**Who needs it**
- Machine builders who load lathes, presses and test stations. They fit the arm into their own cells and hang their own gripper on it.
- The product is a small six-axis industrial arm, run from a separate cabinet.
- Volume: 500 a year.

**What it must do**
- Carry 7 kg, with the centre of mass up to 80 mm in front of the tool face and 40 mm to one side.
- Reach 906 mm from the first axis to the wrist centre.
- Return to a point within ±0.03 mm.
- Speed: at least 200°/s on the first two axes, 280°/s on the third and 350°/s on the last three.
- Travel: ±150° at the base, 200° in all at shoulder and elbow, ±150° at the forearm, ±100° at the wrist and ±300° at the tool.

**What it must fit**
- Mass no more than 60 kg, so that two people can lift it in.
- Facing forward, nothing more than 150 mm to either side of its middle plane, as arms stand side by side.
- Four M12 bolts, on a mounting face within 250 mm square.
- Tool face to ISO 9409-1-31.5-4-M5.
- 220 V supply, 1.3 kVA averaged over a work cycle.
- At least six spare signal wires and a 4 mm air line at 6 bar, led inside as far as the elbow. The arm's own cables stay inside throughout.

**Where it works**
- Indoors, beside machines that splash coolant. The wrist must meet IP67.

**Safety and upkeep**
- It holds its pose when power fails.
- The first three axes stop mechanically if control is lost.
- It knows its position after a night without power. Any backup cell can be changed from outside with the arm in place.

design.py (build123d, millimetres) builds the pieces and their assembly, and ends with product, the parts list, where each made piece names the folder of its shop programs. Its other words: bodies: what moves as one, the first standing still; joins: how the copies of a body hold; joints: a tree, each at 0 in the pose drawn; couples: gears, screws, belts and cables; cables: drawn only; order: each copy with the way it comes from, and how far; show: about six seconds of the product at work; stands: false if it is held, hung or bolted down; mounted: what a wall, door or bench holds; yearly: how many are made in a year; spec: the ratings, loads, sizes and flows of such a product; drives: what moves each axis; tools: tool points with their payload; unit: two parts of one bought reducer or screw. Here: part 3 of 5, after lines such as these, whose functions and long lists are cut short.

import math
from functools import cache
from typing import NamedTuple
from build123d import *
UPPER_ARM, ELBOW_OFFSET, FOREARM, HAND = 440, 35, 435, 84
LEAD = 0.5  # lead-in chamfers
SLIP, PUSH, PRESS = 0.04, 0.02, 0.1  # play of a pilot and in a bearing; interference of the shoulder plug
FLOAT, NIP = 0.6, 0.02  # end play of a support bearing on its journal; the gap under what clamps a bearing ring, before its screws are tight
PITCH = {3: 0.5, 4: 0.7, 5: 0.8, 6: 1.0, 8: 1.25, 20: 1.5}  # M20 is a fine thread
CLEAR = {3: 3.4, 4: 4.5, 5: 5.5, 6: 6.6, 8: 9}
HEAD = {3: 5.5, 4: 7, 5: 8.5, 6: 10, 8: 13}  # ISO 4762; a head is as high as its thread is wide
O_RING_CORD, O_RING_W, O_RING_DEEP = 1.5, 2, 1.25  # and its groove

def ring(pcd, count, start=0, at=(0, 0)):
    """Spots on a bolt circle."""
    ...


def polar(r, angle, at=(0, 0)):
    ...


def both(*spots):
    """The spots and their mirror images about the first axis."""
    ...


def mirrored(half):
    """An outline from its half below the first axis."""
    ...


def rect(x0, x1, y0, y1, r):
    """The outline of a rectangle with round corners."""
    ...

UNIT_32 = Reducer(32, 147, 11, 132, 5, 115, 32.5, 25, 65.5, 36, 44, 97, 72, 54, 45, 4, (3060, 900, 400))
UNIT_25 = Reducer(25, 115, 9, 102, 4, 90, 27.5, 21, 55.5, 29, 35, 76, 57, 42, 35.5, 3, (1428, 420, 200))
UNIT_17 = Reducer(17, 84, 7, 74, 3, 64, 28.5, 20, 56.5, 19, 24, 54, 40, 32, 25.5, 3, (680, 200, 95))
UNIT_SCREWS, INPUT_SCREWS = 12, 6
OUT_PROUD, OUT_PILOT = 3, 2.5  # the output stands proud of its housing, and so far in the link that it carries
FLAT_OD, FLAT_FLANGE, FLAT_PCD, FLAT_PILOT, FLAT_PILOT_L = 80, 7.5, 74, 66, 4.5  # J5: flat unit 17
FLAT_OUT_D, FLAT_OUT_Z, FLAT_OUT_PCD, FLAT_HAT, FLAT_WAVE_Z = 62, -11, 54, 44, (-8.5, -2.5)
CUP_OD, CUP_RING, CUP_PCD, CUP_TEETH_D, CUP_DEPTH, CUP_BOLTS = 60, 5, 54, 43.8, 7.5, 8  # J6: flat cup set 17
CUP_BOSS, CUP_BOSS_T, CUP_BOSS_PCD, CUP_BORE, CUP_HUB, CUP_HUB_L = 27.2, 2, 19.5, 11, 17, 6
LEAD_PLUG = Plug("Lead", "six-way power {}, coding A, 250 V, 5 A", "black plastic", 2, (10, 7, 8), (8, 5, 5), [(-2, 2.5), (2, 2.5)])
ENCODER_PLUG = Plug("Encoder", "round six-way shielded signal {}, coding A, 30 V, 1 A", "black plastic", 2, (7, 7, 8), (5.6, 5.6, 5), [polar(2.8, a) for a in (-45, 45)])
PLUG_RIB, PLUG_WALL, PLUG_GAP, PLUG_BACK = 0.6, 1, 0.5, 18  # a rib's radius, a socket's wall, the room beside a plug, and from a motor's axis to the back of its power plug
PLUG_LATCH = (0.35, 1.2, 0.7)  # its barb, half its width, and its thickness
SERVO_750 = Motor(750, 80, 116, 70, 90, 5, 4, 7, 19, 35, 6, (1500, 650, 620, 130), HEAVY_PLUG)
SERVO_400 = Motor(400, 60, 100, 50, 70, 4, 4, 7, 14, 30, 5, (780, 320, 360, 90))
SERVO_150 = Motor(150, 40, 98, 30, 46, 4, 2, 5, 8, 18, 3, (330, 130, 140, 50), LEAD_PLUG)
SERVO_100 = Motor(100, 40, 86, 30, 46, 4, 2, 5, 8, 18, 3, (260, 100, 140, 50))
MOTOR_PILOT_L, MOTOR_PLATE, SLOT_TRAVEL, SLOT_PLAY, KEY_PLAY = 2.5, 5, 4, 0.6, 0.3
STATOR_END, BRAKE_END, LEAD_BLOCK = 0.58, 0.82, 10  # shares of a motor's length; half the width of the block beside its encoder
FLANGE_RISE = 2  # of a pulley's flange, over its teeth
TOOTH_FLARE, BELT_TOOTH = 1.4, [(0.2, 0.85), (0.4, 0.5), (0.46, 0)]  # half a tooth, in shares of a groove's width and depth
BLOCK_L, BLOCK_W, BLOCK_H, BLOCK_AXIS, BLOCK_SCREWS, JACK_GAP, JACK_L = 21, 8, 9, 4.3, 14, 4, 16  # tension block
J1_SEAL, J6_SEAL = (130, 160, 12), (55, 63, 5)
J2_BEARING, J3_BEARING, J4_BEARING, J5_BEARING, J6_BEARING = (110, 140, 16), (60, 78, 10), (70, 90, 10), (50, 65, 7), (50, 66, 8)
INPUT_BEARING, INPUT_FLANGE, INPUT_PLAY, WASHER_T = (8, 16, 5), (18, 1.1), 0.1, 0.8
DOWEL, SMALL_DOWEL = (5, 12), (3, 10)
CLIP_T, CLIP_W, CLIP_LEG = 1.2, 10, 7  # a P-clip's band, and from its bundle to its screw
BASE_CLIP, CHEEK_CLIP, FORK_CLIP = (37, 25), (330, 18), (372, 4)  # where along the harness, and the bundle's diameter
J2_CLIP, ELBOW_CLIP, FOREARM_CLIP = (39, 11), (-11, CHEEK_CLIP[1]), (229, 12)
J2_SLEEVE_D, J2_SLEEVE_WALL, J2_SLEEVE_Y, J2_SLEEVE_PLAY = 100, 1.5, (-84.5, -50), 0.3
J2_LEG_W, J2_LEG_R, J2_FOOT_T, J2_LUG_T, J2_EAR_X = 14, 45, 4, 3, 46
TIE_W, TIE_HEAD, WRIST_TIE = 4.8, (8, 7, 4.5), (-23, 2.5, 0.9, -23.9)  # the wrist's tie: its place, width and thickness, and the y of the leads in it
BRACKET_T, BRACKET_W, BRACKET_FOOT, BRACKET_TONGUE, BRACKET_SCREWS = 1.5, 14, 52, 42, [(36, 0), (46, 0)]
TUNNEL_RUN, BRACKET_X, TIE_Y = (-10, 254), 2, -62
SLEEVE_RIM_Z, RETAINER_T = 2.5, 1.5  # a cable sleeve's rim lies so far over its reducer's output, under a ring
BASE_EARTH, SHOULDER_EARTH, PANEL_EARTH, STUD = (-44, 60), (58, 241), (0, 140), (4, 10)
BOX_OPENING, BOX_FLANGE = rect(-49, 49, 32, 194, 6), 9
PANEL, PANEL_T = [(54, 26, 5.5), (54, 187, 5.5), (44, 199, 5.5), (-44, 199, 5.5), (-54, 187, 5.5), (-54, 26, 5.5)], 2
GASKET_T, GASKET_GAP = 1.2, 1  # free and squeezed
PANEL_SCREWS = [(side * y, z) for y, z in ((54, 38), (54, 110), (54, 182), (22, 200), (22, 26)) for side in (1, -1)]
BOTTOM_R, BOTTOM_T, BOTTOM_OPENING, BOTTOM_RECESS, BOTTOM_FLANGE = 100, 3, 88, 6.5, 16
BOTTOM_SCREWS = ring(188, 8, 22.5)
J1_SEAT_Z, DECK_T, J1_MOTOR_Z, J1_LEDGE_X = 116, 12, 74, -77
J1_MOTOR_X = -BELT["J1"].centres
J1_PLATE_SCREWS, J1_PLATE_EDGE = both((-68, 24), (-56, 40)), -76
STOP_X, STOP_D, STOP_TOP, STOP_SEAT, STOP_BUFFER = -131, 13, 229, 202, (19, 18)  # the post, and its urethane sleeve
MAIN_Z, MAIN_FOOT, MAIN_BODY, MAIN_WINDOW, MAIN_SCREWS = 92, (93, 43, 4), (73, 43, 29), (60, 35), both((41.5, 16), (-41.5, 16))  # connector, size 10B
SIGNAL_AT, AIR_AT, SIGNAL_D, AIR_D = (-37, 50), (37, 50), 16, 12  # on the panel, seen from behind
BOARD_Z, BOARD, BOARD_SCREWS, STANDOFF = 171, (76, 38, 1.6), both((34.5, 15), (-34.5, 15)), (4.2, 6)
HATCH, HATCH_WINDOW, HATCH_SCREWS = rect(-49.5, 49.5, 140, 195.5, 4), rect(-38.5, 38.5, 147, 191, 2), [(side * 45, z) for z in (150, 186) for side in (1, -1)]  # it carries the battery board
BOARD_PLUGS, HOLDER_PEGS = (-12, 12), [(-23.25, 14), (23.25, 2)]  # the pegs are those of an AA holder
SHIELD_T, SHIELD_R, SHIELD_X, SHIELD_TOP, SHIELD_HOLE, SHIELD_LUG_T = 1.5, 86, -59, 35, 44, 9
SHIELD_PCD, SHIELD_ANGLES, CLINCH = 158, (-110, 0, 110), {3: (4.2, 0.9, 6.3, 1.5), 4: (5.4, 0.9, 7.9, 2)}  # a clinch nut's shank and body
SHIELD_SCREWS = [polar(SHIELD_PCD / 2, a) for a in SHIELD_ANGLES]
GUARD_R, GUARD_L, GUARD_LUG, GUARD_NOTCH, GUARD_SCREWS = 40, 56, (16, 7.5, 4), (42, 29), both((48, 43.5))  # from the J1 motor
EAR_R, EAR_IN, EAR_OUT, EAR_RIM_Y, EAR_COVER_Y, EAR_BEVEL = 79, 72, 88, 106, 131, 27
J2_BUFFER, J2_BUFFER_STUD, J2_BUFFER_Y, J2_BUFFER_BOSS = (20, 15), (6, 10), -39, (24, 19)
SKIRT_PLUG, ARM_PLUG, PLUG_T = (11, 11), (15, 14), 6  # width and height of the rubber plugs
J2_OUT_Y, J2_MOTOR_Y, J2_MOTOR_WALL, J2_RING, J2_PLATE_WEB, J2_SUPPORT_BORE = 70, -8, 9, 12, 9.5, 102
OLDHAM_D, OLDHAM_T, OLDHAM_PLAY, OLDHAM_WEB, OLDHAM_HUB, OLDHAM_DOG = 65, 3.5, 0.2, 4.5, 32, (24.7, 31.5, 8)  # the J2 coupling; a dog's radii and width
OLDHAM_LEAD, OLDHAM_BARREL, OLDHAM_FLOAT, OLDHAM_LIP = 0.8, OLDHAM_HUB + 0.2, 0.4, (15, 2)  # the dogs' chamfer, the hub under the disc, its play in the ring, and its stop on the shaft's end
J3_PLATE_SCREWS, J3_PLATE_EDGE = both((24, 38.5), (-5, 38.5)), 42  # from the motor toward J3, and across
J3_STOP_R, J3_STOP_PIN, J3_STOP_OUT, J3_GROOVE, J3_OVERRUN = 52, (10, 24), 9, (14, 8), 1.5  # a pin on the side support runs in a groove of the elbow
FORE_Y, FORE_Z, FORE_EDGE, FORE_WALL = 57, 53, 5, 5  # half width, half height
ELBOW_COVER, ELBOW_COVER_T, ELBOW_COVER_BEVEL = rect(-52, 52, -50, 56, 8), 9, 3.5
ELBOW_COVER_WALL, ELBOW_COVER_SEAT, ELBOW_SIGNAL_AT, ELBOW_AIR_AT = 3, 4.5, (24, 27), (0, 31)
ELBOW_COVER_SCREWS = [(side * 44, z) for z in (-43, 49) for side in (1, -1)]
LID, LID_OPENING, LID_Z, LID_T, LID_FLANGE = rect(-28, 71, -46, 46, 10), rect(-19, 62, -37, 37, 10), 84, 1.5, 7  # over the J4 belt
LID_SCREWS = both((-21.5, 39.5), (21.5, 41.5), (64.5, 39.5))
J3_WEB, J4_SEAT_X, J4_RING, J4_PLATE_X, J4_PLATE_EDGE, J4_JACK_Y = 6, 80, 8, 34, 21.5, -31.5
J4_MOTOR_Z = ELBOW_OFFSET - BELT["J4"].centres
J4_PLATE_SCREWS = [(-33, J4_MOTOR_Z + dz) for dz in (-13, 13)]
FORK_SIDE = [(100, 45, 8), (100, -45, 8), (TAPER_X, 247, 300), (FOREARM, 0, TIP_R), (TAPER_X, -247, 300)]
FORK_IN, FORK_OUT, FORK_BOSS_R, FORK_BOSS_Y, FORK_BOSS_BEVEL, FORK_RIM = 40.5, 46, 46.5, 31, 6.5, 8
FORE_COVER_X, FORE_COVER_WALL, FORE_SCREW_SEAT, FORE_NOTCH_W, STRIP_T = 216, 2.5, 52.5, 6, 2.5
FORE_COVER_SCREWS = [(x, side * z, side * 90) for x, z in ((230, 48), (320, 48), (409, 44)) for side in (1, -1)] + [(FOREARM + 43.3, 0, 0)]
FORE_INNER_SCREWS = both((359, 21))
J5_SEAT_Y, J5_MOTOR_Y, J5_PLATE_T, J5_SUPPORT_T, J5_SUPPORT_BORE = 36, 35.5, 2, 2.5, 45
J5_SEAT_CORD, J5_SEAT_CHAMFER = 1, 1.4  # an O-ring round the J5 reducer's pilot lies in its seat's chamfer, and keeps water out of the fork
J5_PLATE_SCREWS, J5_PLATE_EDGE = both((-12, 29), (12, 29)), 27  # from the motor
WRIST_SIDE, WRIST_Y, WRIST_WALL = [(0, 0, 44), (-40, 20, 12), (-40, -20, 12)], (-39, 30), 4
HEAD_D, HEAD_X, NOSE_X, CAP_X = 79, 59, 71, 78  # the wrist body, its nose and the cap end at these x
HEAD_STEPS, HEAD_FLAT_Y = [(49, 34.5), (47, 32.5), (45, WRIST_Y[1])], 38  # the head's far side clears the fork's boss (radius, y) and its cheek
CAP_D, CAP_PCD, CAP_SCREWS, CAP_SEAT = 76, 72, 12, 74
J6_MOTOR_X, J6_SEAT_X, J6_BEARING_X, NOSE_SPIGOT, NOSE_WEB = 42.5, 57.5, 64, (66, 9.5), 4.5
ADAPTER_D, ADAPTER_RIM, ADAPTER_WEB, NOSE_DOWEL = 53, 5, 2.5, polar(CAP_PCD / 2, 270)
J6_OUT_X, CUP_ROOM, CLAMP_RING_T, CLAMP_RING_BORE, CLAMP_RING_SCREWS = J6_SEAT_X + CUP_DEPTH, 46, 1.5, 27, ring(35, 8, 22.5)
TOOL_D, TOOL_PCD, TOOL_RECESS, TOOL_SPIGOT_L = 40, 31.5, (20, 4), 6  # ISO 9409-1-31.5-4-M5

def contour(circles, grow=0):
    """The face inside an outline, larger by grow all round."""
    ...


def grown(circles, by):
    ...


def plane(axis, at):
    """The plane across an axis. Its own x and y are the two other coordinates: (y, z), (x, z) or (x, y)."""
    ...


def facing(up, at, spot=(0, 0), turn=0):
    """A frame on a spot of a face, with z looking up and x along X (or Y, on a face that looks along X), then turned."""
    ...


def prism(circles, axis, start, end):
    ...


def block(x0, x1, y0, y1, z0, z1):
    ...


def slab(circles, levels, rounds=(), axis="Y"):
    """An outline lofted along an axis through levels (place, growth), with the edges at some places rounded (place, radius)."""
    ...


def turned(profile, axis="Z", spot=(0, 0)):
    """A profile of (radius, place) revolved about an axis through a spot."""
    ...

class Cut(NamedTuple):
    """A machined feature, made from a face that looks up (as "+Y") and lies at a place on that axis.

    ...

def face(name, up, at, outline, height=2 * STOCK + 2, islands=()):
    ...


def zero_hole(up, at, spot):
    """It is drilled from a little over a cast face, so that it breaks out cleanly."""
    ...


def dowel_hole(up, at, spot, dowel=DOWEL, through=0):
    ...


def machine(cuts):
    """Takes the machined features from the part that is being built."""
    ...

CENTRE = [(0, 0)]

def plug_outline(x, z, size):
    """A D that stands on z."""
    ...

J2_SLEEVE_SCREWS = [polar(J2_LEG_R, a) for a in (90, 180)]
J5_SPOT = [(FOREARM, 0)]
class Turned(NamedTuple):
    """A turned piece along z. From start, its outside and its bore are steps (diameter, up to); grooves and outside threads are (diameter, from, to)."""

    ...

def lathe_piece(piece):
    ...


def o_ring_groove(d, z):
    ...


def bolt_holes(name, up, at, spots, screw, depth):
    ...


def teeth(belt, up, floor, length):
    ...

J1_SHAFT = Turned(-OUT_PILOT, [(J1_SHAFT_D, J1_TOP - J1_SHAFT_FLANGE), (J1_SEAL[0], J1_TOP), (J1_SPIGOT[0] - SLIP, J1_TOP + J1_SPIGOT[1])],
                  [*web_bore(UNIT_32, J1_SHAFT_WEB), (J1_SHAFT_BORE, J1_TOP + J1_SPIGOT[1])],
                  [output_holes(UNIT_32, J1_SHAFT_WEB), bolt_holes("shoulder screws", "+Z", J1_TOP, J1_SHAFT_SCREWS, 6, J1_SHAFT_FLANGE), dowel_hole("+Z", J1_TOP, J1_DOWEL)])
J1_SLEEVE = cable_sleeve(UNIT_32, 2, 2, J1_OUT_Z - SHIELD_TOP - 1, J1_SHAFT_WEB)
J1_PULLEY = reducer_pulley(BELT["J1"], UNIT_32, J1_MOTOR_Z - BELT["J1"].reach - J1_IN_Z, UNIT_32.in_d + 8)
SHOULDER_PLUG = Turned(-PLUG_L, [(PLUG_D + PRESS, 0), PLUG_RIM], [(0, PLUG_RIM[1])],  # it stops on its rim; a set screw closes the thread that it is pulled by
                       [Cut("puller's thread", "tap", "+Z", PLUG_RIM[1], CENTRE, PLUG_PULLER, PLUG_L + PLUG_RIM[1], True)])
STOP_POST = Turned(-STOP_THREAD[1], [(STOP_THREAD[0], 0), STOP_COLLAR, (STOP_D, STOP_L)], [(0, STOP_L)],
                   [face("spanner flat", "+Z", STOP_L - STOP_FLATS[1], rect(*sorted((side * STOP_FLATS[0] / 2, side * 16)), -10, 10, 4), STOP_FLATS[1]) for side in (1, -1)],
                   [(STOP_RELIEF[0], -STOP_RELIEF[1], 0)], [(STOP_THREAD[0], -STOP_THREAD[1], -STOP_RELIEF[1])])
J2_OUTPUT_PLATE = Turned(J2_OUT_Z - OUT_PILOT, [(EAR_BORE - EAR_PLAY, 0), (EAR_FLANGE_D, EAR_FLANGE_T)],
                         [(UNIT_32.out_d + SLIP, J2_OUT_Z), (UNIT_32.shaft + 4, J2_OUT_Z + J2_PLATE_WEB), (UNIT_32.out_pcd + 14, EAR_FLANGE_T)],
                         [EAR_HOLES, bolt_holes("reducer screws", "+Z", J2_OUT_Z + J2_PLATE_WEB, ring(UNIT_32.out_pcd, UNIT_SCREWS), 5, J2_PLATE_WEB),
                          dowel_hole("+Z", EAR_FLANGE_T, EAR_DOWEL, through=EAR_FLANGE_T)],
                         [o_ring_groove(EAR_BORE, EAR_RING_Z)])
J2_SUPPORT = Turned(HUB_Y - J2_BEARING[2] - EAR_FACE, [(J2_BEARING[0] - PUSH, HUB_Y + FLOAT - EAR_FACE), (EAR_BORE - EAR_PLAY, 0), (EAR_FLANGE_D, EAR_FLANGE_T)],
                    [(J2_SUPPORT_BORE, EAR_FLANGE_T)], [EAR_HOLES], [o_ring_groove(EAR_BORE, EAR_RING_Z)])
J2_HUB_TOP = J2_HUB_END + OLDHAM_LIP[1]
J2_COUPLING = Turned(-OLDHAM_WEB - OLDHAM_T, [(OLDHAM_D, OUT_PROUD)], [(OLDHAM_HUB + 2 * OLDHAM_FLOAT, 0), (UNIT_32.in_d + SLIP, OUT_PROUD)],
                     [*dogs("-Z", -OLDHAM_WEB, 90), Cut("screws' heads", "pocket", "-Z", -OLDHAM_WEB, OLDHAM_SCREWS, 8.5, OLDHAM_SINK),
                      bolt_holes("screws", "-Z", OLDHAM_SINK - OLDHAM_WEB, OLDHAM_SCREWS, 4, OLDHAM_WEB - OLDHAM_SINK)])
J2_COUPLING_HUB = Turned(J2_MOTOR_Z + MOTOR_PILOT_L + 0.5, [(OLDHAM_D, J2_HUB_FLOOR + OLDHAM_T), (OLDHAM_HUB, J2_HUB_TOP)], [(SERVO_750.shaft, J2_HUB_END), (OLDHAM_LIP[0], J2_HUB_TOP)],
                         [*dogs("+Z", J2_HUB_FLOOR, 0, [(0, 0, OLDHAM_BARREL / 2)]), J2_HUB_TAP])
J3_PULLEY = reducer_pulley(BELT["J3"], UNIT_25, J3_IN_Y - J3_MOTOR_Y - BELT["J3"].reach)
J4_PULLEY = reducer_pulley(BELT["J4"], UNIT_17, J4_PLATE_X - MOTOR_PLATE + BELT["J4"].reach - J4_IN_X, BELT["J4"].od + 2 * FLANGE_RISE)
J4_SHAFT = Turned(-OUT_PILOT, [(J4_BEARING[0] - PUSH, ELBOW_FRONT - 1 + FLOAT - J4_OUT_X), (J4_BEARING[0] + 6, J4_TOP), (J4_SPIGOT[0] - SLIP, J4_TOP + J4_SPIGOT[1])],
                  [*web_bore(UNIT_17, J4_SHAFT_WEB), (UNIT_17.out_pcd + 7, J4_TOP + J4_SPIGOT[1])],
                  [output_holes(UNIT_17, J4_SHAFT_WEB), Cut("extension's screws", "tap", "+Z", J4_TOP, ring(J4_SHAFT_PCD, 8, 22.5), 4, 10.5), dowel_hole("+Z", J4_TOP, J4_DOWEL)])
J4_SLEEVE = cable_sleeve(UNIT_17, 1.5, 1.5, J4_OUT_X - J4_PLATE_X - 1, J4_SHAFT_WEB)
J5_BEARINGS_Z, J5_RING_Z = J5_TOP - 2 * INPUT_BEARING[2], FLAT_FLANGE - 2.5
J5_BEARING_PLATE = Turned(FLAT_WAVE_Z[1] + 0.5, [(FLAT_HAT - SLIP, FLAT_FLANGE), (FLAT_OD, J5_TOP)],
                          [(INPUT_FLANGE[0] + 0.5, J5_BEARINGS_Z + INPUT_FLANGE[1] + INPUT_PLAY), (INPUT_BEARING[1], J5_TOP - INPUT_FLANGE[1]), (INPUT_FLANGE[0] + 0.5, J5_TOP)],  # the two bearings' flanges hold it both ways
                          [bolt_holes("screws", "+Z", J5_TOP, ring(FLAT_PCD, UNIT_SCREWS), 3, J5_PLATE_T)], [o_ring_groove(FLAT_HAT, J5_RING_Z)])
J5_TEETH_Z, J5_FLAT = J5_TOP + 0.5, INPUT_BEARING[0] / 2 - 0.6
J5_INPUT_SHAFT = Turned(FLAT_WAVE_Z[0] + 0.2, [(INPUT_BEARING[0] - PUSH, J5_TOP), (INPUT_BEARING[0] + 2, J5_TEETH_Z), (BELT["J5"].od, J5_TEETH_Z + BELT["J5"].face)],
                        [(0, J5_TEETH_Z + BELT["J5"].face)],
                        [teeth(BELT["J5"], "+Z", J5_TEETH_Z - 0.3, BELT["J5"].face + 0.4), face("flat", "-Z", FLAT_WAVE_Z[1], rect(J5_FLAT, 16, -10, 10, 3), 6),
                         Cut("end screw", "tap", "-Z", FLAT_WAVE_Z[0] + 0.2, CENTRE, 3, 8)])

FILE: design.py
J5_SUPPORT_SCREWS, J5_JOURNAL, J5_SUPPORT_RING_Z = ring(FLAT_PCD, 6, 30), -WRIST_Y[0] - FORK_OUT, -2.5
J5_JOURNAL_RING_Z = J5_JOURNAL - J5_BEARING[2] / 2  # an O-ring under the floating inner ring keeps water out of the wrist
J5_SUPPORT = Turned(J5_JOURNAL - J5_BEARING[2], [(J5_BEARING[0] - PUSH, J5_JOURNAL + FLOAT), (J5_BEARING[0] + 4, FORK_IN - FORK_OUT), (FLAT_PILOT - SLIP, 0), (FLAT_OD, J5_SUPPORT_T)],
                    [(J5_SUPPORT_BORE, J5_SUPPORT_T)], [bolt_holes("screws", "+Z", J5_SUPPORT_T, J5_SUPPORT_SCREWS, 3, J5_SUPPORT_T)],
                    [o_ring_groove(FLAT_PILOT, J5_SUPPORT_RING_Z), o_ring_groove(J5_BEARING[0], J5_JOURNAL_RING_Z)])

CUP_SCREWS, CAP_SPOTS = [(*polar(CUP_PCD / 2, a), a) for a in (360 * (k + 0.5) / CUP_BOLTS for k in range(CUP_BOLTS))], [(*polar(CAP_PCD / 2, a), a) for a in range(15, 360, 360 // CAP_SCREWS)]
CUP_BOSS_SCREWS, ADAPTER_T = ring(CUP_BOSS_PCD, CUP_BOLTS), J6_SEAT_X - CUP_RING - J6_MOTOR_X
HUB_SCREW_Z, ADAPTER_SINK = ADAPTER_T - ADAPTER_RIM / 2, ADAPTER_T - ADAPTER_WEB
# The J6 gear's grease is shut in by the motor's shaft seal, an O-ring round its pilot, and a plug in the way to the set screw.
J6_ADAPTER = Turned(0, [(ADAPTER_D, ADAPTER_T - ADAPTER_RIM), (CUP_OD - PUSH, ADAPTER_T)],
                    [(SERVO_100.pilot + 2 * O_RING_W, O_RING_DEEP), (SERVO_100.pilot + SLIP, MOTOR_PILOT_L + 0.5), (CUP_HUB + 2, ADAPTER_T)],
                    [Cut("screws' heads", "notch", "-Z", ADAPTER_SINK, CUP_SCREWS, 6, ADAPTER_SINK + 0.1), bolt_holes("reducer screws", "+Z", ADAPTER_T, CUP_SCREWS, 3, ADAPTER_WEB),
                     Cut("motor screws", "tap", "-Z", 0, SERVO_100.holes, 4, 6.1),
                     Cut("way to the set screw", "drill", "+X", CUP_OD / 2, [(0, HUB_SCREW_Z)], 3 - PITCH[3], (CUP_OD - CUP_HUB) / 2, True), Cut("its plug", "tap", "+X", CUP_OD / 2, [(0, HUB_SCREW_Z)], 3, 5.5)])
NOSE_L, NOSE_SEAT, NOSE_BEARING_Z, NOSE_RING_Z = NOSE_X - HEAD_X, J6_SEAT_X - HEAD_X, J6_BEARING_X - HEAD_X, -2.3
NOSE = Turned(-NOSE_SPIGOT[1], [(NOSE_SPIGOT[0] - SLIP, 0), (HEAD_D, NOSE_L)],
              [(CUP_OD + SLIP, NOSE_SEAT), (CUP_ROOM, NOSE_SEAT + NOSE_WEB), (J6_BEARING[1] - 4, NOSE_BEARING_Z), (J6_BEARING[1], NOSE_L)],
              [Cut("reducer screws", "tap", "-Z", NOSE_SEAT, CUP_SCREWS, 3, NOSE_WEB, True), face("flat", "+Z", -0.3, rect(HEAD_FLAT_Y, HEAD_D, -20, 20, 6), NOSE_L + 0.4),
               bolt_holes("screws", "+Z", NOSE_L, CAP_SPOTS, 3, NOSE_L), dowel_hole("+Z", NOSE_L, NOSE_DOWEL, SMALL_DOWEL, NOSE_L),
               zero_hole("+Y", HEAD_D / 2, (0, NOSE_BEARING_Z / 2 + 1))],  # its partner is the tool's dowel hole
              [o_ring_groove(NOSE_SPIGOT[0], NOSE_RING_Z)])
# Cap and clamp ring are faced to suit the measured crossed roller bearing, so that they stop short by NIP. Their screws spring them down
# on to nose and flange, and that spring clamps the bearing's rings.
CAP_L, J6_FRONT_X = CAP_X - NOSE_X, J6_BEARING_X + J6_BEARING[2]
SEAL_CAP = Turned(NIP, [(CAP_D, CAP_L)], [(J6_BEARING[1] + SLIP, J6_FRONT_X - NOSE_X), (J6_SEAL[1] - 3, CAP_L - J6_SEAL[2]), (J6_SEAL[1], CAP_L)],
                  [Cut("screws' heads", "notch", "+Z", CAP_SEAT - NOSE_X, CAP_SPOTS, 6, CAP_L), Cut("screws", "notch", "-Z", CAP_SEAT - NOSE_X + 0.3, CAP_SPOTS, CLEAR[3], CAP_SEAT - NOSE_X + 0.4)])
TOOL_L, TOOL_SHOULDER, JOURNAL_Z, CLAMP_FLOOR = HAND - J6_OUT_X, J6_FRONT_X - J6_OUT_X, J6_BEARING_X - J6_OUT_X, 1  # from the flexspline's face
CLAMP_RING = Turned(JOURNAL_Z - CLAMP_RING_T, [(J6_SEAL[0], JOURNAL_Z), (J6_BEARING[0] - PUSH / 2, TOOL_SHOULDER - NIP)], [(CUP_ROOM, CLAMP_FLOOR), (CLAMP_RING_BORE, TOOL_SHOULDER - NIP)],
                    [Cut("screws' heads", "pocket", "-Z", CLAMP_FLOOR, CLAMP_RING_SCREWS, 6, 3), bolt_holes("screws", "-Z", CLAMP_FLOOR + 3, CLAMP_RING_SCREWS, 3, TOOL_SHOULDER - NIP - CLAMP_FLOOR - 3)])
TOOL_FLANGE = Turned(0.3 - CUP_BOSS_T, [(CUP_BORE - PUSH, 0), (CLAMP_RING_BORE - PUSH, TOOL_SHOULDER), (J6_SEAL[0], TOOL_L - TOOL_SPIGOT_L), (TOOL_D - PUSH, TOOL_L)],
                     [(0, TOOL_L - TOOL_RECESS[1]), (TOOL_RECESS[0], TOOL_L)],
                     [Cut("flexspline's screws", "tap", "-Z", 0, CUP_BOSS_SCREWS, 4, 7.2), Cut("tool's screws", "tap", "+Z", TOOL_L, ring(TOOL_PCD, 4, 45), 5, 7.5),
                      Cut("tool's dowel", "ream", "+Z", TOOL_L, [polar(TOOL_PCD / 2, 90)], 5, 6), Cut("clamp ring's screws", "tap", "-Z", TOOL_SHOULDER, CLAMP_RING_SCREWS, 3, 5.8)])


def keyway(motor, low, high):
    return block(0, motor.key_top + KEY_PLAY, -motor.key / 2, motor.key / 2, low, high)


def make_j2_coupling():
    return lathe_piece(J2_COUPLING)


def make_j2_coupling_hub():
    with BuildPart() as hub:
        add(lathe_piece(J2_COUPLING_HUB))
        add(keyway(SERVO_750, J2_COUPLING_HUB.start, J2_HUB_TOP), mode=Mode.SUBTRACT)
    return hub.part


def make_j1_shaft():
    return lathe_piece(J1_SHAFT)


def make_j1_sleeve():
    return lathe_piece(J1_SLEEVE)


def make_j1_pulley():
    return lathe_piece(J1_PULLEY)


def make_shoulder_plug():
    return lathe_piece(SHOULDER_PLUG)


def make_stop_post():
    return lathe_piece(STOP_POST)


def make_j2_output_plate():
    return lathe_piece(J2_OUTPUT_PLATE)


def make_j2_support():
    return lathe_piece(J2_SUPPORT)


def make_j3_pulley():
    return lathe_piece(J3_PULLEY)


def make_j4_pulley():
    return lathe_piece(J4_PULLEY)


def make_j4_shaft():
    return lathe_piece(J4_SHAFT)


def make_j4_sleeve():
    return lathe_piece(J4_SLEEVE)


def make_j5_bearing_plate():
    return lathe_piece(J5_BEARING_PLATE)


def make_j5_input_shaft():
    return lathe_piece(J5_INPUT_SHAFT)


def make_j5_support():
    return lathe_piece(J5_SUPPORT)


def make_j6_adapter():
    return lathe_piece(J6_ADAPTER)


def make_nose():
    return lathe_piece(NOSE)


def make_seal_cap():
    return lathe_piece(SEAL_CAP)


def make_clamp_ring():
    return lathe_piece(CLAMP_RING)


def make_tool_flange():
    return lathe_piece(TOOL_FLANGE)


# ================================================================ cut pieces
class Flat(NamedTuple):
    """A piece cut from sheet that lies on z = 0: its outline, the outlines of its openings, and what is drilled afterwards."""

    t: float
    outline: list
    openings: list = ()
    cuts: list = ()


def sheet_piece(piece):
    with BuildPart() as part:
        with BuildSketch():
            add(contour(piece.outline))
            for opening in piece.openings:
                add(contour(opening), mode=Mode.SUBTRACT)
        extrude(amount=piece.t)
        machine(piece.cuts)
    return part.part


def holes(spots, d):
    return [[(x, y, d / 2)] for x, y in spots]


def motor_plate(motor, outline, spots, screw, *taps):
    """The motor's face lies on z = 0, and x runs toward the reducer; the slots let the belt be tensioned."""
    slots = [[(x + end * SLOT_TRAVEL / 2, y, (screw + SLOT_PLAY) / 2) for end in (-1, 1)] for x, y in spots]
    return Flat(MOTOR_PLATE, outline, [[(0, 0, motor.pilot / 2 + 0.1)], *slots], [Cut("motor screws", "tap", "+Z", MOTOR_PLATE, motor.holes, motor.screw, MOTOR_PLATE, True), *taps])


J1_SLOTS, J4_SLOTS = [(x - J1_MOTOR_X, y) for x, y in J1_PLATE_SCREWS], [(z - J4_MOTOR_Z, -y) for y, z in J4_PLATE_SCREWS]
J1_EDGE = J1_PLATE_EDGE - J1_MOTOR_X
J1_MOTOR_PLATE = motor_plate(SERVO_750, mirrored([(-35, -35, 6), (65, -40, 7.5), (54, -21, 6.5), (J1_EDGE + 3, -11.5, -3)]), J1_SLOTS, 5,
                             Cut("guard's screws", "tap", "+Z", MOTOR_PLATE, GUARD_SCREWS, 3, MOTOR_PLATE, True))

J3_MOTOR_PLATE = motor_plate(SERVO_400, mirrored([(-25, -25, 6), (-7, -38.5, 6.5), (27, -38.5, 6.5), (J3_PLATE_EDGE - 6, -24, 6)]), J3_PLATE_SCREWS, 4)
J4_MOTOR_PLATE = motor_plate(SERVO_150, rect(-J4_PLATE_EDGE, J4_PLATE_EDGE, -J4_PLATE_EDGE, 40, 4.5), J4_SLOTS, 4)
J5_MOTOR_PLATE = motor_plate(SERVO_100, rect(-J5_PLATE_EDGE, J5_PLATE_EDGE, -36, 36, 4), J5_PLATE_SCREWS, 3)

BASE_CLIP_SPOT = (BASE_CLIP[0], -BASE_CLIP[1] / 2 - CLIP_LEG)
SHIELD_CORNER = math.sqrt((SHIELD_R - 4.8) ** 2 - (SHIELD_X + 5) ** 2)
BELT_SHIELD = Flat(SHIELD_T, [(0, 0, SHIELD_R), (SHIELD_X + 5, SHIELD_CORNER, 5), (SHIELD_X + 5, -SHIELD_CORNER, 5)], holes(CENTRE, SHIELD_HOLE) + holes(SHIELD_SCREWS, CLEAR[4]),
                   [Cut("clinch nut", "drill", "+Z", SHIELD_T, [BASE_CLIP_SPOT], CLINCH[4][0], SHIELD_T, True)])  # a false floor under the J1 belt; the harness hangs below it
BOTTOM_PLATE = Flat(BOTTOM_T, [(0, 0, BOTTOM_R)], holes(BOTTOM_SCREWS, CLEAR[4]))
BOTTOM_GASKET = Flat(GASKET_T, [(0, 0, BOTTOM_R)], [[(0, 0, BOTTOM_OPENING)], *holes(BOTTOM_SCREWS, CLEAR[4])])
CONNECTOR_PANEL = Flat(PANEL_T, PANEL, [rect(-MAIN_WINDOW[0] / 2, MAIN_WINDOW[0] / 2, MAIN_Z - MAIN_WINDOW[1] / 2, MAIN_Z + MAIN_WINDOW[1] / 2, 3), *holes(PANEL_SCREWS, CLEAR[4]),
                                        HATCH_WINDOW, *holes([SIGNAL_AT], SIGNAL_D + 0.2), *holes([AIR_AT], AIR_D + 0.2)],
                       [Cut("hatch's nuts", "drill", "+Z", PANEL_T, HATCH_SCREWS, CLINCH[3][0], PANEL_T, True),
                        Cut("clinch nuts", "drill", "+Z", PANEL_T, [(x, MAIN_Z + y) for x, y in MAIN_SCREWS], CLINCH[4][0], PANEL_T, True),
                        Cut("earth stud", "drill", "+Z", PANEL_T, [PANEL_EARTH], STUD[0], PANEL_T, True)])
PANEL_GASKET = Flat(GASKET_T, PANEL, [grown(BOX_OPENING, -0.5), *holes(PANEL_SCREWS, CLEAR[4])])
BATTERY_HATCH = Flat(PANEL_T, HATCH, holes(HATCH_SCREWS, CLEAR[3]), [Cut("standoffs", "drill", "+Z", PANEL_T, [(x, BOARD_Z + y) for x, y in BOARD_SCREWS], STANDOFF[0], PANEL_T, True)])
HATCH_GASKET = Flat(GASKET_T, HATCH, [HATCH_WINDOW, *holes(HATCH_SCREWS, CLEAR[3])])


def retainer(unit, rim):
    """A ring under the screws of a reducer's output; it holds the cable sleeve by its rim."""
    return Flat(RETAINER_T, [(0, 0, unit.out_pcd / 2 + rim)], holes(CENTRE, unit.bore) + holes(ring(unit.out_pcd, UNIT_SCREWS), CLEAR[unit.screw]))


J1_RETAINER, J4_RETAINER = retainer(UNIT_32, 5.5), retainer(UNIT_17, 3.3)
J3_RETAINER = Flat(RETAINER_T, [(0, 0, UNIT_25.out_pcd / 2 + 4.2)], holes(CENTRE, UNIT_25.out_pcd - 12) + holes(ring(UNIT_25.out_pcd, UNIT_SCREWS), CLEAR[4]))  # it spreads the heads' load on the casting


def plug(size):
    """A D that fills its notch and stands on y = 0."""
    (x, _, r), crown, _ = plug_outline(0, 0, size)
    foot = x + r - 0.5 * (x + r - crown[2]) - 1.1
    return Flat(PLUG_T, [(foot, 1.1, 1), (*crown[:2], crown[2] - 0.1), (-foot, 1.1, 1)])


RUBBER_SKIRT_PLUG, RUBBER_ARM_PLUG = plug(SKIRT_PLUG), plug(ARM_PLUG)
FORE_COVER_T, FORE_POCKET_Z = FORE_Y - FORK_OUT, 41
FORE_POCKET_T, STRIP_Z = FORE_COVER_T - FORE_COVER_WALL, FORE_Z - 0.4
SEAM_STRIP = Flat(STRIP_T, [(STRIP_Z - 0.5, 0.5, 0.5), (STRIP_Z - FORE_EDGE, FORE_COVER_T - FORE_EDGE, FORE_EDGE), (FORE_EDGE - STRIP_Z, FORE_COVER_T - FORE_EDGE, FORE_EDGE),
                            (0.5 - STRIP_Z, 0.5, 0.5), (-FORE_POCKET_Z - 0.5, 0.5, 0.5), (1 - FORE_POCKET_Z, FORE_POCKET_T - 1.5, -1), (FORE_POCKET_Z - 1, FORE_POCKET_T - 1.5, -1),
                            (FORE_POCKET_Z + 0.5, 0.5, 0.5)])
ELBOW_LID = Flat(LID_T, LID, holes(LID_SCREWS, CLEAR[3]))
J3_BUFFER = Flat(J3_GROOVE[1], [(0, 0, J3_GROOVE[0] / 2)])
BATTERY_BOARD = Flat(BOARD[2], rect(-BOARD[0] / 2, BOARD[0] / 2, -BOARD[1] / 2, BOARD[1] / 2, 2), holes(BOARD_SCREWS, 3.2) + holes(HOLDER_PEGS, 2.6))


def make_j1_motor_plate():
    return sheet_piece(J1_MOTOR_PLATE)


def make_j3_motor_plate():
    return sheet_piece(J3_MOTOR_PLATE)


def make_j4_motor_plate():
    return sheet_piece(J4_MOTOR_PLATE)


def make_j5_motor_plate():
    return sheet_piece(J5_MOTOR_PLATE)


def make_bottom_plate():
    return sheet_piece(BOTTOM_PLATE)


def make_bottom_gasket():
    return sheet_piece(BOTTOM_GASKET)


def make_connector_panel():
    return sheet_piece(CONNECTOR_PANEL)


def make_panel_gasket():
    return sheet_piece(PANEL_GASKET)


def make_battery_hatch():
    return sheet_piece(BATTERY_HATCH)


def make_hatch_gasket():
    return sheet_piece(HATCH_GASKET)


def make_seam_strip():
    return sheet_piece(SEAM_STRIP)


def make_battery_board():
    return sheet_piece(BATTERY_BOARD)


def make_elbow_lid():
    return sheet_piece(ELBOW_LID)


def make_belt_shield():
    return sheet_piece(BELT_SHIELD)


def make_j3_buffer():
    return sheet_piece(J3_BUFFER)


def make_j3_retainer():
    return sheet_piece(J3_RETAINER)


def make_j1_retainer():
    return sheet_piece(J1_RETAINER)


def make_j4_retainer():
    return sheet_piece(J4_RETAINER)


def make_skirt_plug():
    return sheet_piece(RUBBER_SKIRT_PLUG)


def make_arm_plug():
    return sheet_piece(RUBBER_ARM_PLUG)


BOTTOM_Z, SHEET_BEND = BOTTOM_RECESS - GASKET_GAP, 1.5  # the bottom plate's upper face


def make_harness_bracket():
    """Its foot lies on z = 0, and its tongue runs down beside the harness, which is tied to it."""
    t = BRACKET_T
    with BuildPart() as bracket:
        with BuildSketch(Plane.XZ) as section:
            Polygon((BRACKET_FOOT, 0), (BRACKET_FOOT, t), (0, t), (0, -BRACKET_TONGUE), (t, -BRACKET_TONGUE), (t, 0), align=None)
            for corner, r in (((t, 0), SHEET_BEND), ((0, t), SHEET_BEND + t)):
                fillet([v for v in section.vertices() if math.dist((v.X, v.Y), corner) < 0.01], r)
        extrude(amount=BRACKET_W / 2, both=True)
        machine([bolt_holes("screws", "+Z", t, BRACKET_SCREWS, 4, t)])
    return bracket.part


# ================================================================ milled pieces
BLOCK_CUTS = [bolt_holes("screws", "+Z", BLOCK_H, both((0, BLOCK_SCREWS / 2)), 3, BLOCK_H), Cut("jack screw", "tap", "+X", BLOCK_W / 2, [(0, BLOCK_AXIS)], 4, BLOCK_W, True)]


def make_tension_block():
    with BuildPart() as tensioner:
        Box(BLOCK_W, BLOCK_L, BLOCK_H, align=(Align.CENTER, Align.CENTER, Align.MIN))
        machine(BLOCK_CUTS)
    return tensioner.part


OLDHAM_DISC = [(0, 0, OLDHAM_D / 2)]
OLDHAM_DISC_CUTS = [Cut("bore", "pocket", "+Z", OLDHAM_T, CENTRE, OLDHAM_BARREL + 2 * O_RING_DEEP, OLDHAM_T, True),
                    Cut("slots", "notch", "+Z", -0.2, [(*polar(OLDHAM_DOG[0], a), a) for a in range(0, 360, 90)], OLDHAM_DOG[2], OLDHAM_T + 0.4)]


def make_j2_coupling_disc():
    with BuildPart() as disc:
        add(prism(OLDHAM_DISC, "Z", 0, OLDHAM_T))
        machine(OLDHAM_DISC_CUTS)
        chamfer(disc.faces().filter_by(Plane.XY).edges(), LEAD)
    return disc.part


ELBOW_COVER_CUTS = [
    face("pocket", "-Z", ELBOW_COVER_T - ELBOW_COVER_WALL, rect(-37, 37, -36, 42, 10), ELBOW_COVER_T - ELBOW_COVER_WALL),
    Cut("screws' heads", "pocket", "+Z", ELBOW_COVER_T, ELBOW_COVER_SCREWS, 8, ELBOW_COVER_T - ELBOW_COVER_SEAT),
    bolt_holes("screws", "+Z", ELBOW_COVER_SEAT, ELBOW_COVER_SCREWS, 4, ELBOW_COVER_SEAT),
    *[Cut(name, "pocket", "+Z", ELBOW_COVER_T, [spot], d + 0.2, ELBOW_COVER_WALL, True) for name, spot, d in (("signal socket", ELBOW_SIGNAL_AT, SIGNAL_D), ("air union", ELBOW_AIR_AT, AIR_D))],
]


def make_elbow_cover():
    with BuildPart() as cover:
        add(prism(ELBOW_COVER, "Z", 0, ELBOW_COVER_T))
        chamfer(cover.faces().sort_by(Axis.Z)[-1].edges(), ELBOW_COVER_BEVEL)
        machine(ELBOW_COVER_CUTS)
    return cover.part


FORE_COVER = grown(FORK_SIDE, STRIP_Z - FORE_Z)  # x runs along the forearm, z = 0 is the joint face
FORE_POCKET = mirrored([(FORE_COVER_X - 12, 6 - FORE_POCKET_Z, 6), (380, 6 - FORE_POCKET_Z, 6), (409, -44, -6), (*polar(34.5, -90, J5_SPOT[0]), 6), (*polar(34.5, -30, J5_SPOT[0]), 6)])
FORE_COVER_CUTS = [
    face("pocket", "-Z", FORE_POCKET_T, FORE_POCKET, FORE_POCKET_T, [[(*spot, 5.5)] for spot in FORE_INNER_SCREWS]),
    Cut("room for the J5 flanges", "pocket", "-Z", 0, J5_SPOT, FLAT_OD + 1.2, 3.2),
    bolt_holes("screws", "-Z", 0, FORE_COVER_SCREWS + FORE_INNER_SCREWS, 3, FORE_SCREW_SEAT - FORK_OUT + 1),
    Cut("rim screws' heads", "notch", "+Z", FORE_SCREW_SEAT - FORK_OUT, FORE_COVER_SCREWS, FORE_NOTCH_W, FORE_Y - FORE_SCREW_SEAT + 0.5),
    Cut("inner screws' heads", "pocket", "+Z", FORE_COVER_T, FORE_INNER_SCREWS, FORE_NOTCH_W + 0.5, FORE_Y - FORE_SCREW_SEAT),
]


def make_forearm_cover():
    with BuildPart() as cover:
        add(slab(FORE_COVER, [(0, 0), (FORE_COVER_T, 0)], [(FORE_COVER_T, FORE_EDGE)], "Z"))
        split(bisect_by=Plane.YZ.offset(FORE_COVER_X))
        machine(FORE_COVER_CUTS)
    return cover.part


# ================================================================ printed pieces
def make_pulley_guard():
    """A cup round the J1 motor's pulley, which keeps the harness off it. It hangs on the motor plate, and is drawn in the motor's frame."""
    wall, top, floor = SHIELD_T, MOTOR_PLATE, J1_MOTOR_Z - SHIELD_TOP
    (lug_l, lug_w, lug_t), (notch_x, notch_y) = GUARD_LUG, GUARD_NOTCH
    outline = [(0, 0, GUARD_R), (GUARD_L + 10, 3 - GUARD_R, 3), (GUARD_L + 10, GUARD_R - 3, 3)]
    with BuildPart() as guard:
        add(slab(outline, [(top, 0), (floor + wall, 0)], [(floor + wall, 2.5)], "Z"))
        add(prism(rect(GUARD_L - lug_l, GUARD_L + 10, -GUARD_R - lug_w, GUARD_R + lug_w, 3), "Z", top, top + lug_t))
        add(slab(outline, [(top - 1, -wall), (floor, -wall)], [(floor, 1)], "Z"), mode=Mode.SUBTRACT)
        add(prism(rect(notch_x, GUARD_L + 10, -notch_y, notch_y, 4), "Z", top, floor + 5), mode=Mode.SUBTRACT)  # way to the tensioner's and the plate's screws
        split(bisect_by=Plane.YZ.offset(GUARD_L), keep=Keep.BOTTOM)
        machine([bolt_holes("screws", "+Z", top + lug_t, GUARD_SCREWS, 3, lug_t)])
    return guard.part


J2_BRAKE_Y = J2_MOTOR_Y - BRAKE_END * SERVO_750.length
J2_CLIP_Y, J2_CLIP_SPOT = J2_BRAKE_Y - J2_SLEEVE_PLAY - J2_LUG_T, (J2_CLIP[0] + J2_CLIP[1] / 2 + CLIP_LEG, 0)


def make_j2_sleeve():
    """It turns with the upper arm and shuts the harness off from the J2 support's bore. Two legs reach to the hub's wall, and an ear
    carries the clip for the J2 motor's leads."""
    r, flat, half = J2_SLEEVE_D / 2, SERVO_750.frame / 2 + J2_SLEEVE_PLAY, J2_LEG_W / 2
    near, far = J2_SLEEVE_Y
    with BuildPart() as sleeve:
        add([block(-half, half, near, J2_MOTOR_Y, flat, r), block(-r, -flat, near, J2_MOTOR_Y, -half, half), block(flat, r, near, far, -half, half)])
        add(prism([(0, 0, r - 0.2)], "Y", near, J2_MOTOR_Y), mode=Mode.INTERSECT)
        bore = r - J2_SLEEVE_WALL
        add(turned([(bore, near + LEAD), (bore + LEAD, near), (r, near), (r, far - LEAD), (r - LEAD, far), (bore + LEAD, far), (bore, far - LEAD)], "Y"))
        add(block(flat, J2_EAR_X, J2_CLIP_Y, near, -half, half))
        add(prism(rect(J2_CLIP[0] - 6, J2_CLIP_SPOT[0] + 6, -half - 1, half + 1, 3), "Y", J2_CLIP_Y, J2_CLIP_Y + J2_LUG_T))
        machine([Cut("way to the screws", "pocket", "-Y", near, J2_SLEEVE_SCREWS, HEAD[3] + 1, J2_MOTOR_Y - J2_FOOT_T - near), bolt_holes("screws", "+Y", J2_MOTOR_Y, J2_SLEEVE_SCREWS, 3, J2_FOOT_T),
                 bolt_holes("clip's screw", "-Y", J2_CLIP_Y, [J2_CLIP_SPOT], 4, J2_LUG_T)])
    return sleeve.part


# ================================================================ bought pieces
def tube(outer, bore, low, high, lead=0):
    """A ring or disc along z, with its outer edges broken."""
    rim = [(outer / 2 - lead, low), (outer / 2, low + lead), (outer / 2, high - lead), (outer / 2 - lead, high)] if lead else [(outer / 2, low), (outer / 2, high)]
    return turned([(bore / 2, low), *rim, (bore / 2, high)])


def hexagon(flats, low, high):
    return Solid.extrude(Face(Wire.make_polygon([(*spot, low) for spot in ring(flats / math.cos(math.pi / 6), 6)])), (0, 0, high - low))


def bought_piece(bodies, hollows=(), cuts=()):
    with BuildPart() as part:
        add(bodies)
        for hollow in hollows:
            add(hollow, mode=Mode.SUBTRACT)
        machine(cuts)
    return part.part


def tapped(name, up, at, spots, d, depth):
    return Cut(name, "tap", up, at, spots, d, depth, True)


def output_taps(unit):
    return tapped("output", "+Z", unit.out_z, ring(unit.out_pcd, UNIT_SCREWS), unit.screw, 1.5 * unit.screw + 1)


def input_taps(unit):
    return tapped("input", "-Z", unit.in_z, ring(unit.in_pcd, INPUT_SCREWS), unit.in_screw, 1.5 * unit.in_screw + 0.5)


def input_collar(unit, play=0):
    return tube(unit.shaft + 3 + 2 * play, unit.bore, -unit.depth / 2 - 1 - play, -unit.depth / 2 + 1 + play)


def make_reducer_housing(unit):
    return bought_piece([tube(unit.body - SLIP, unit.shaft + 0.9, -unit.depth, unit.out_z - OUT_PROUD, 0.8), tube(unit.od, unit.out_d, 0, unit.flange, LEAD)],
                        [tube(unit.out_d + 0.9, 0, 2, unit.out_z), input_collar(unit, 0.3)], [bolt_holes("flange", "+Z", unit.flange, ring(unit.pcd, UNIT_SCREWS), unit.screw, unit.flange)])


def make_reducer_output(unit):
    return bought_piece([tube(unit.out_d, unit.shaft + 0.9, 2.3, unit.out_z, LEAD)], [tube(unit.shaft + 5, 0, unit.out_z - 1, unit.out_z)], [output_taps(unit)])


def make_reducer_input(unit):
    return bought_piece([tube(unit.shaft, unit.bore, unit.in_z, unit.out_z + 1, LEAD), tube(unit.in_d, unit.bore, unit.in_z, -unit.depth - 0.4, 0.3), input_collar(unit)], cuts=[input_taps(unit)])


FLAT_TAPS = tapped("output", "-Z", FLAT_OUT_Z, ring(FLAT_OUT_PCD, UNIT_SCREWS), 3, 7)


def make_flat_housing():
    return bought_piece([tube(FLAT_OD, FLAT_HAT, 0, FLAT_FLANGE, LEAD), tube(FLAT_PILOT - SLIP, FLAT_HAT, -FLAT_PILOT_L, 1, 0.3)], [tube(FLAT_OUT_D + 0.6, 0, -FLAT_PILOT_L, 3)],
                        [bolt_holes("flange", "+Z", FLAT_FLANGE, ring(FLAT_PCD, UNIT_SCREWS), 3, FLAT_FLANGE)])


def make_flat_output():
    return bought_piece([tube(FLAT_OUT_D, FLAT_HAT + 0.4, FLAT_OUT_Z, 2.7, LEAD)], cuts=[FLAT_TAPS])


def make_flat_wave_generator():
    low, high = FLAT_WAVE_Z
    bore = tube(INPUT_BEARING[0], 0, low, 0) - block(J5_FLAT + PUSH, 5, -5, 5, low, high - 0.5)
    return bought_piece([tube(FLAT_HAT - 0.4, 0, low, high, LEAD), tube(INPUT_BEARING[0] + 2.5, 0, high, J5_BEARINGS_Z)], [bore, tube(FLAT_HAT - 4, FLAT_HAT - 9, low, low + 1.5)])


def make_circular_spline():
    """The three parts of the cup set lie about the spline's seat, with the output looking up."""
    return bought_piece([tube(CUP_OD, CUP_TEETH_D + 0.2, -CUP_RING, 0, 0.3)], cuts=[bolt_holes("screws", "+Z", 0, CUP_SCREWS, 3, CUP_RING)])


def make_flexspline():
    cup = tube(CUP_TEETH_D - 0.2, 0, 0.5 - CUP_RING, CUP_DEPTH - 1) - tube(CUP_TEETH_D - 1.2, 0, -CUP_RING, CUP_DEPTH - 1.5)
    return bought_piece([cup, tube(CUP_BOSS, 0, CUP_DEPTH - CUP_BOSS_T, CUP_DEPTH, 0.3)], [tube(CUP_BORE, 0, 0, CUP_DEPTH)], [bolt_holes("screws", "+Z", CUP_DEPTH, CUP_BOSS_SCREWS, 4, CUP_BOSS_T)])


HUB_TAP = tapped("set screw", "+X", CUP_HUB / 2, [(0, -CUP_RING - ADAPTER_RIM / 2)], 3, (CUP_HUB - SERVO_100.shaft) / 2)


def make_cup_wave_generator():
    low = -CUP_RING - CUP_HUB_L
    return bought_piece([tube(CUP_TEETH_D - 1.6, SERVO_100.shaft, 0.5 - CUP_RING, 0, 0.3), tube(CUP_HUB, SERVO_100.shaft, low, 0)],
                        [keyway(SERVO_100, low, 0), tube(CUP_TEETH_D - 5, CUP_TEETH_D - 9, -1.5, 0)], [HUB_TAP])


def motor_frame(motor, low, high):
    """A length of a motor's body; its corners leave room for the screws and their driver."""
    half, notch = motor.frame / 2, HEAD[motor.screw] / 2 + 0.8
    inner = motor.holes[0][0] - notch
    return prism(rect(-half, half, -half, half, 1), "Z", low, high).cut(*(Rot(0, 0, a) * prism(rect(inner, half + 9, inner, half + 9, notch), "Z", low, high) for a in range(0, 360, 90)))


def make_stator(motor):
    half, end = motor.frame / 2, -STATOR_END * motor.length
    flange = prism(rect(-half, half, -half, half, 3 + motor.frame / 25), "Z", -motor.flange, 0)
    return bought_piece([flange, motor_frame(motor, end, -motor.flange), tube(motor.pilot, 0, 0, MOTOR_PILOT_L, 0.3)],
                        [tube(motor.shaft + 0.2, 0, end, MOTOR_PILOT_L), tube(motor.frame / 2 + 1, 0, end + 5, -motor.flange - 4)],
                        [bolt_holes("screws", "+Z", 0, motor.holes, motor.screw, motor.flange)])


def make_rotor(motor):
    key = block(0, motor.key_top, (PUSH - motor.key) / 2, (motor.key - PUSH) / 2, MOTOR_PILOT_L + 1, motor.shaft_l - 1)
    return bought_piece([tube(motor.shaft - PUSH, 0, 6 - motor.length, motor.shaft_l, LEAD), tube(motor.frame / 2, 0, 5.3 - STATOR_END * motor.length, -motor.flange - 4.3), key])


def make_brake(motor):
    low, high = -BRAKE_END * motor.length, -STATOR_END * motor.length
    return bought_piece([motor_frame(motor, low, high)], [tube(motor.shaft + 0.2, 0, low, high)])


def motor_socket(motor, encoder):
    """Where the power lead or the encoder's lead leaves the block beside the encoder; z looks along the lead."""
    _, h, length = (motor.socket or LEAD_PLUG).body
    behind = h + 2 * PLUG_GAP + ENCODER_PLUG.body[1] / 2 if encoder else h / 2 + PLUG_GAP
    return facing("+Y", PLUG_BACK - length, ((motor.frame + motor.encoder) / 4, -BRAKE_END * motor.length - behind))


def plug_section(w, h, r):
    return [(0, 0, w / 2)] if w == h else rect(-w / 2, w / 2, -h / 2, h / 2, r)


def plug_nose(plug):
    """With its ribs, the slots for its socket's walls, and the barb that latches it."""
    (w, h, length), (barb, half, _) = plug.nose, PLUG_LATCH
    section = plane("Y", -half) * Face(Wire.make_polygon([(-w / 2, -length), (-w / 2 + 0.4, -length), (-w / 2 + 0.4, 1.2 - length), (-w / 2 - barb, 1.2 - length)]))
    return bought_piece([prism(plug_section(w, h, 0.5), "Z", -length, 0), *(prism([(*spot, PLUG_RIB)], "Z", -length, 0) for spot in plug.ribs), Solid.extrude(section, (0, 2 * half, 0))],
                        [block(x - PLUG_WALL / 2, x + PLUG_WALL / 2, -h, h, -length, 0) for x in plug.walls])


def make_encoder(motor):
    low, high = -motor.length, -BRAKE_END * motor.length
    sockets = [motor_socket(motor, encoder) for encoder in (False, True)]
    x, y, _ = sockets[0].position
    top = max(motor.frame / 2, x + motor.socket.body[0] / 2 if motor.socket else 0)
    return bought_piece([tube(motor.encoder, 0, low, high, 1), block(motor.encoder / 3, top, -LEAD_BLOCK, y, low, high)],
                        [tube(motor.shaft + 0.2, 0, low + 5, high), *(place * plug_nose(plug) for place, plug in zip(sockets, (motor.socket, ENCODER_PLUG)) if motor.socket)])


def make_plug(plug):
    (w, _, length), (_, half, wall) = plug.nose, PLUG_LATCH
    slits = [block(-w, 2 * wall - w / 2, side * half, side * (half + 0.4), -length, 0) for side in (1, -1)]
    return bought_piece([prism(plug_section(*plug.body[:2], 1), "Z", 0, plug.body[2]), plug_nose(plug)], [block(wall - w / 2, 2 * wall - w / 2, -half, half, -length, 0), *slits])


def make_socket(plug):
    """The socket on a flying lead."""
    w, h, length = (size + PLUG_WALL for size in plug.body)
    return bought_piece([prism(plug_section(w, h, 1), "Z", -length, 0)], [plug_nose(plug)])


def pulley_sizes(belt):
    """A motor pulley, from the motor's face: its hub's diameter and end, where its teeth begin, its flanges' thickness and its set screw."""
    low, flange = belt.reach - belt.face / 2, belt.pitch / 4
    screw = min(belt.motor.key, 5)
    return belt.motor.shaft + 4 * screw, low - flange - 2 * screw + 0.5, low, flange, screw


def pulley_tap(belt):
    hub, _, low, flange, screw = pulley_sizes(belt)
    return tapped("set screw", "+X", hub / 2, [(0, low - flange - screw / 2 - 0.8)], screw, (hub - belt.motor.shaft) / 2)


def make_motor_pulley(belt):
    hub, end, low, flange, _ = pulley_sizes(belt)
    high, bore = low + belt.face, belt.motor.shaft
    wheel = bought_piece([tube(belt.od, bore, low, high)], cuts=[teeth(belt, "+Z", low, belt.face)])
    flanges = [tube(belt.od + 2 * FLANGE_RISE, bore, z, z + flange) for z in (low - flange, high)[:belt.flanges]]
    return bought_piece([wheel, tube(hub, bore, end, low), *flanges], [keyway(belt.motor, end, high + flange)], [pulley_tap(belt)])


def make_belt(belt):
    """About the motor's axis, with the reducer on +x."""
    radius, run = belt.od / 2 + belt.land, belt.centres

    def place(s, out):
        """The spot so far along the pitch line from the motor's back, and so far outside it."""
        half, rest = divmod((s + math.pi * radius / 2) % (belt.teeth * belt.pitch), belt.teeth * belt.pitch / 2)
        x, y = polar(radius + out, 90 + math.degrees(min(rest / radius, math.pi)))
        x += max(rest - math.pi * radius, 0)
        return (run - x, -y) if half else (x, y)

    flank = [(u * belt.groove, -belt.land - h * belt.deep) for u, h in BELT_TOOTH]
    tooth = [(-u, h) for u, h in flank[::-1]] + flank
    with BuildPart() as loop:
        with BuildSketch(Plane.XY.offset(belt.reach)):
            add(contour([(0, 0, radius + belt.back), (run, 0, radius + belt.back)]))
            Polygon(*(place(k * belt.pitch + u, h) for k in range(belt.teeth) for u, h in tooth), align=None, mode=Mode.SUBTRACT)
        extrude(amount=belt.width / 2, both=True)
    return loop.part


def make_bearing_ring(size, outer):
    """The outer or the inner ring, from z = 0; the balls or rollers are drawn as a ridge on the inner one."""
    bore, od, width = size
    mid, ridge, middle = (bore + od) / 4, (od - bore) / 9, width / 2
    edge, race = (od / 2, mid + 0.15) if outer else (bore / 2, mid - 0.15)
    lead = math.copysign(0.3, mid - edge)
    return bought_piece([turned([(edge + lead, 0), (race, 0), (race, middle - ridge), (race + ridge, middle), (race, middle + ridge), (race, width), (edge + lead, width), (edge, width - 0.3), (edge, 0.3)])])


def make_input_bearing_ring(outer):
    """The outer ring's flange is at the top."""
    (bore, od, width), (flange, t) = INPUT_BEARING, INPUT_FLANGE
    return bought_piece([tube(od, bore + 3, 0, width, 0.3), tube(flange, bore + 3, width - t, width)] if outer else [tube(bore + 2.6, bore, 0, width)])


def make_lip_seal(size):
    """Its air side lies on z = 0, and the spring looks up."""
    bore, od, width = size
    shares = [(0.93, 0), (1, 0.1), (1, 0.9), (0.93, 1), (0.76, 1), (0.72, 0.28), (0.35, 0.28), (0.3, 0.5), (0.42, 0.6), (0.42, 0.8), (0.25, 0.95), (0, 0.72), (0.18, 0.28), (0.2, 0)]
    return bought_piece([turned([(bore / 2 + a * (od - bore) / 2, b * width) for a, b in shares])])


def make_o_ring(d):
    with BuildPart() as o_ring:
        Torus(d / 2 - O_RING_DEEP + O_RING_CORD / 2, O_RING_CORD / 2)
    return o_ring.part


def make_free_o_ring(bore):
    """An O-ring by its own bore: it is squeezed between two faces, or lies on a plain shaft."""
    return make_o_ring(bore + 2 * O_RING_DEEP)


def make_j5_seat_o_ring():
    with BuildPart() as o_ring:
        Torus((FLAT_PILOT + J5_SEAT_CORD) / 2, J5_SEAT_CORD / 2)
    return o_ring.part


def make_stop_buffer():
    return bought_piece([tube(STOP_BUFFER[0], STOP_D - 0.2, 0, STOP_BUFFER[1], 0.5)])


def make_j2_buffer():
    (d, h), (stud, length) = J2_BUFFER, J2_BUFFER_STUD
    return bought_piece([turned([(0, 0), (d / 2, 0), (d / 2, h - 1.5), (d / 2 - 1.5, h), (0, h)]), tube(stud, 0, -length, 0.5, 0.6)])


def make_clip(d):
    """A P-clip: its screw stands on the origin, and the bundle runs along y, on its -x side."""
    x, r, half = -d / 2 - CLIP_LEG, d / 2 + CLIP_T, CLIP_W / 2
    legs = prism([(x, 0, half), (0, 0, half)], "Z", 0, 2 * CLIP_T) & block(x, half, -half, half, 0, r)
    return bought_piece([prism([(x, r, r)], "Y", -half, half), legs], [prism([(x, r, d / 2)], "Y", -half, half), tube(4.4, 0, 0, r)])


def make_cable_tie():
    """In the harness bracket's frame: round its tongue and the bundle."""
    loop, z = [(BRACKET_T - 0.3, -BRACKET_W / 2, 0.3), (BRACKET_T - 0.3, BRACKET_W / 2, 0.3), (TUNNEL_RUN[0] - BRACKET_X, 0, 12.5)], -EAR_OUT - TIE_Y
    band = z - TIE_W / 2, z + TIE_W / 2
    return bought_piece([prism(grown(loop, CLIP_T), "Z", *band), block(BRACKET_T + 1, BRACKET_T + 6, -4, 4, z - 4, z + 4)], [prism(loop, "Z", *band)])


def motor_corners(motor):
    """The eight edges of a motor's body, as an outline that starts on +x."""
    half, inner = motor.frame / 2 - 0.3, motor.holes[0][0] - HEAD[motor.screw] / 2 - 1.1
    return [(*polar(b, a + 90, polar(half, a)), 0.35) for a in range(0, 360, 90) for b in (-inner, inner)]


def make_j2_tie():
    """In the upper arm's frame: round the J2 motor, the sleeve's ear and the row of leads under the motor."""
    edges, half, (w, length, h) = motor_corners(SERVO_750), J2_LEG_W / 2 - 0.3, TIE_HEAD
    row = [(*J2_ROW[name], LEADS[name][0] / 2 + 0.05) for name in (J2_ORDER[0], *J2_EARTHS, J2_ORDER[-1])]
    loop = [(J2_EAR_X - 0.3, -half, 0.43), (J2_EAR_X - 0.3, half, 0.43), *edges[1:7], *row, edges[7], edges[0]]
    y, z = J2_SLEEVE_Y[0] - 0.5, SERVO_750.frame / 2
    return bought_piece([prism(grown(loop, CLIP_T), "Y", y - TIE_W, y), block(J2_LEG_W / 2 + 2, J2_LEG_W / 2 + 2 + w, y - length, y, z + 0.5, z + h)], [prism(loop, "Y", y - TIE_W, y)])


def make_wrist_tie():
    """In the wrist's frame: round the J6 motor and its two leads."""
    (x, w, t, y), edges = WRIST_TIE, motor_corners(SERVO_100)
    loop = [*edges[:4], (y, 8.5, 2.05), (y, -4.5, 2.05), *edges[5:]]
    return bought_piece([prism(grown(loop, t), "X", x - w / 2, x + w / 2), block(x - 2.3, x + 2.3, -2.3, 2.3, -SERVO_100.frame / 2 - 2.6, -SERVO_100.frame / 2 - 0.3)], [prism(loop, "X", x - w / 2, x + w / 2)])
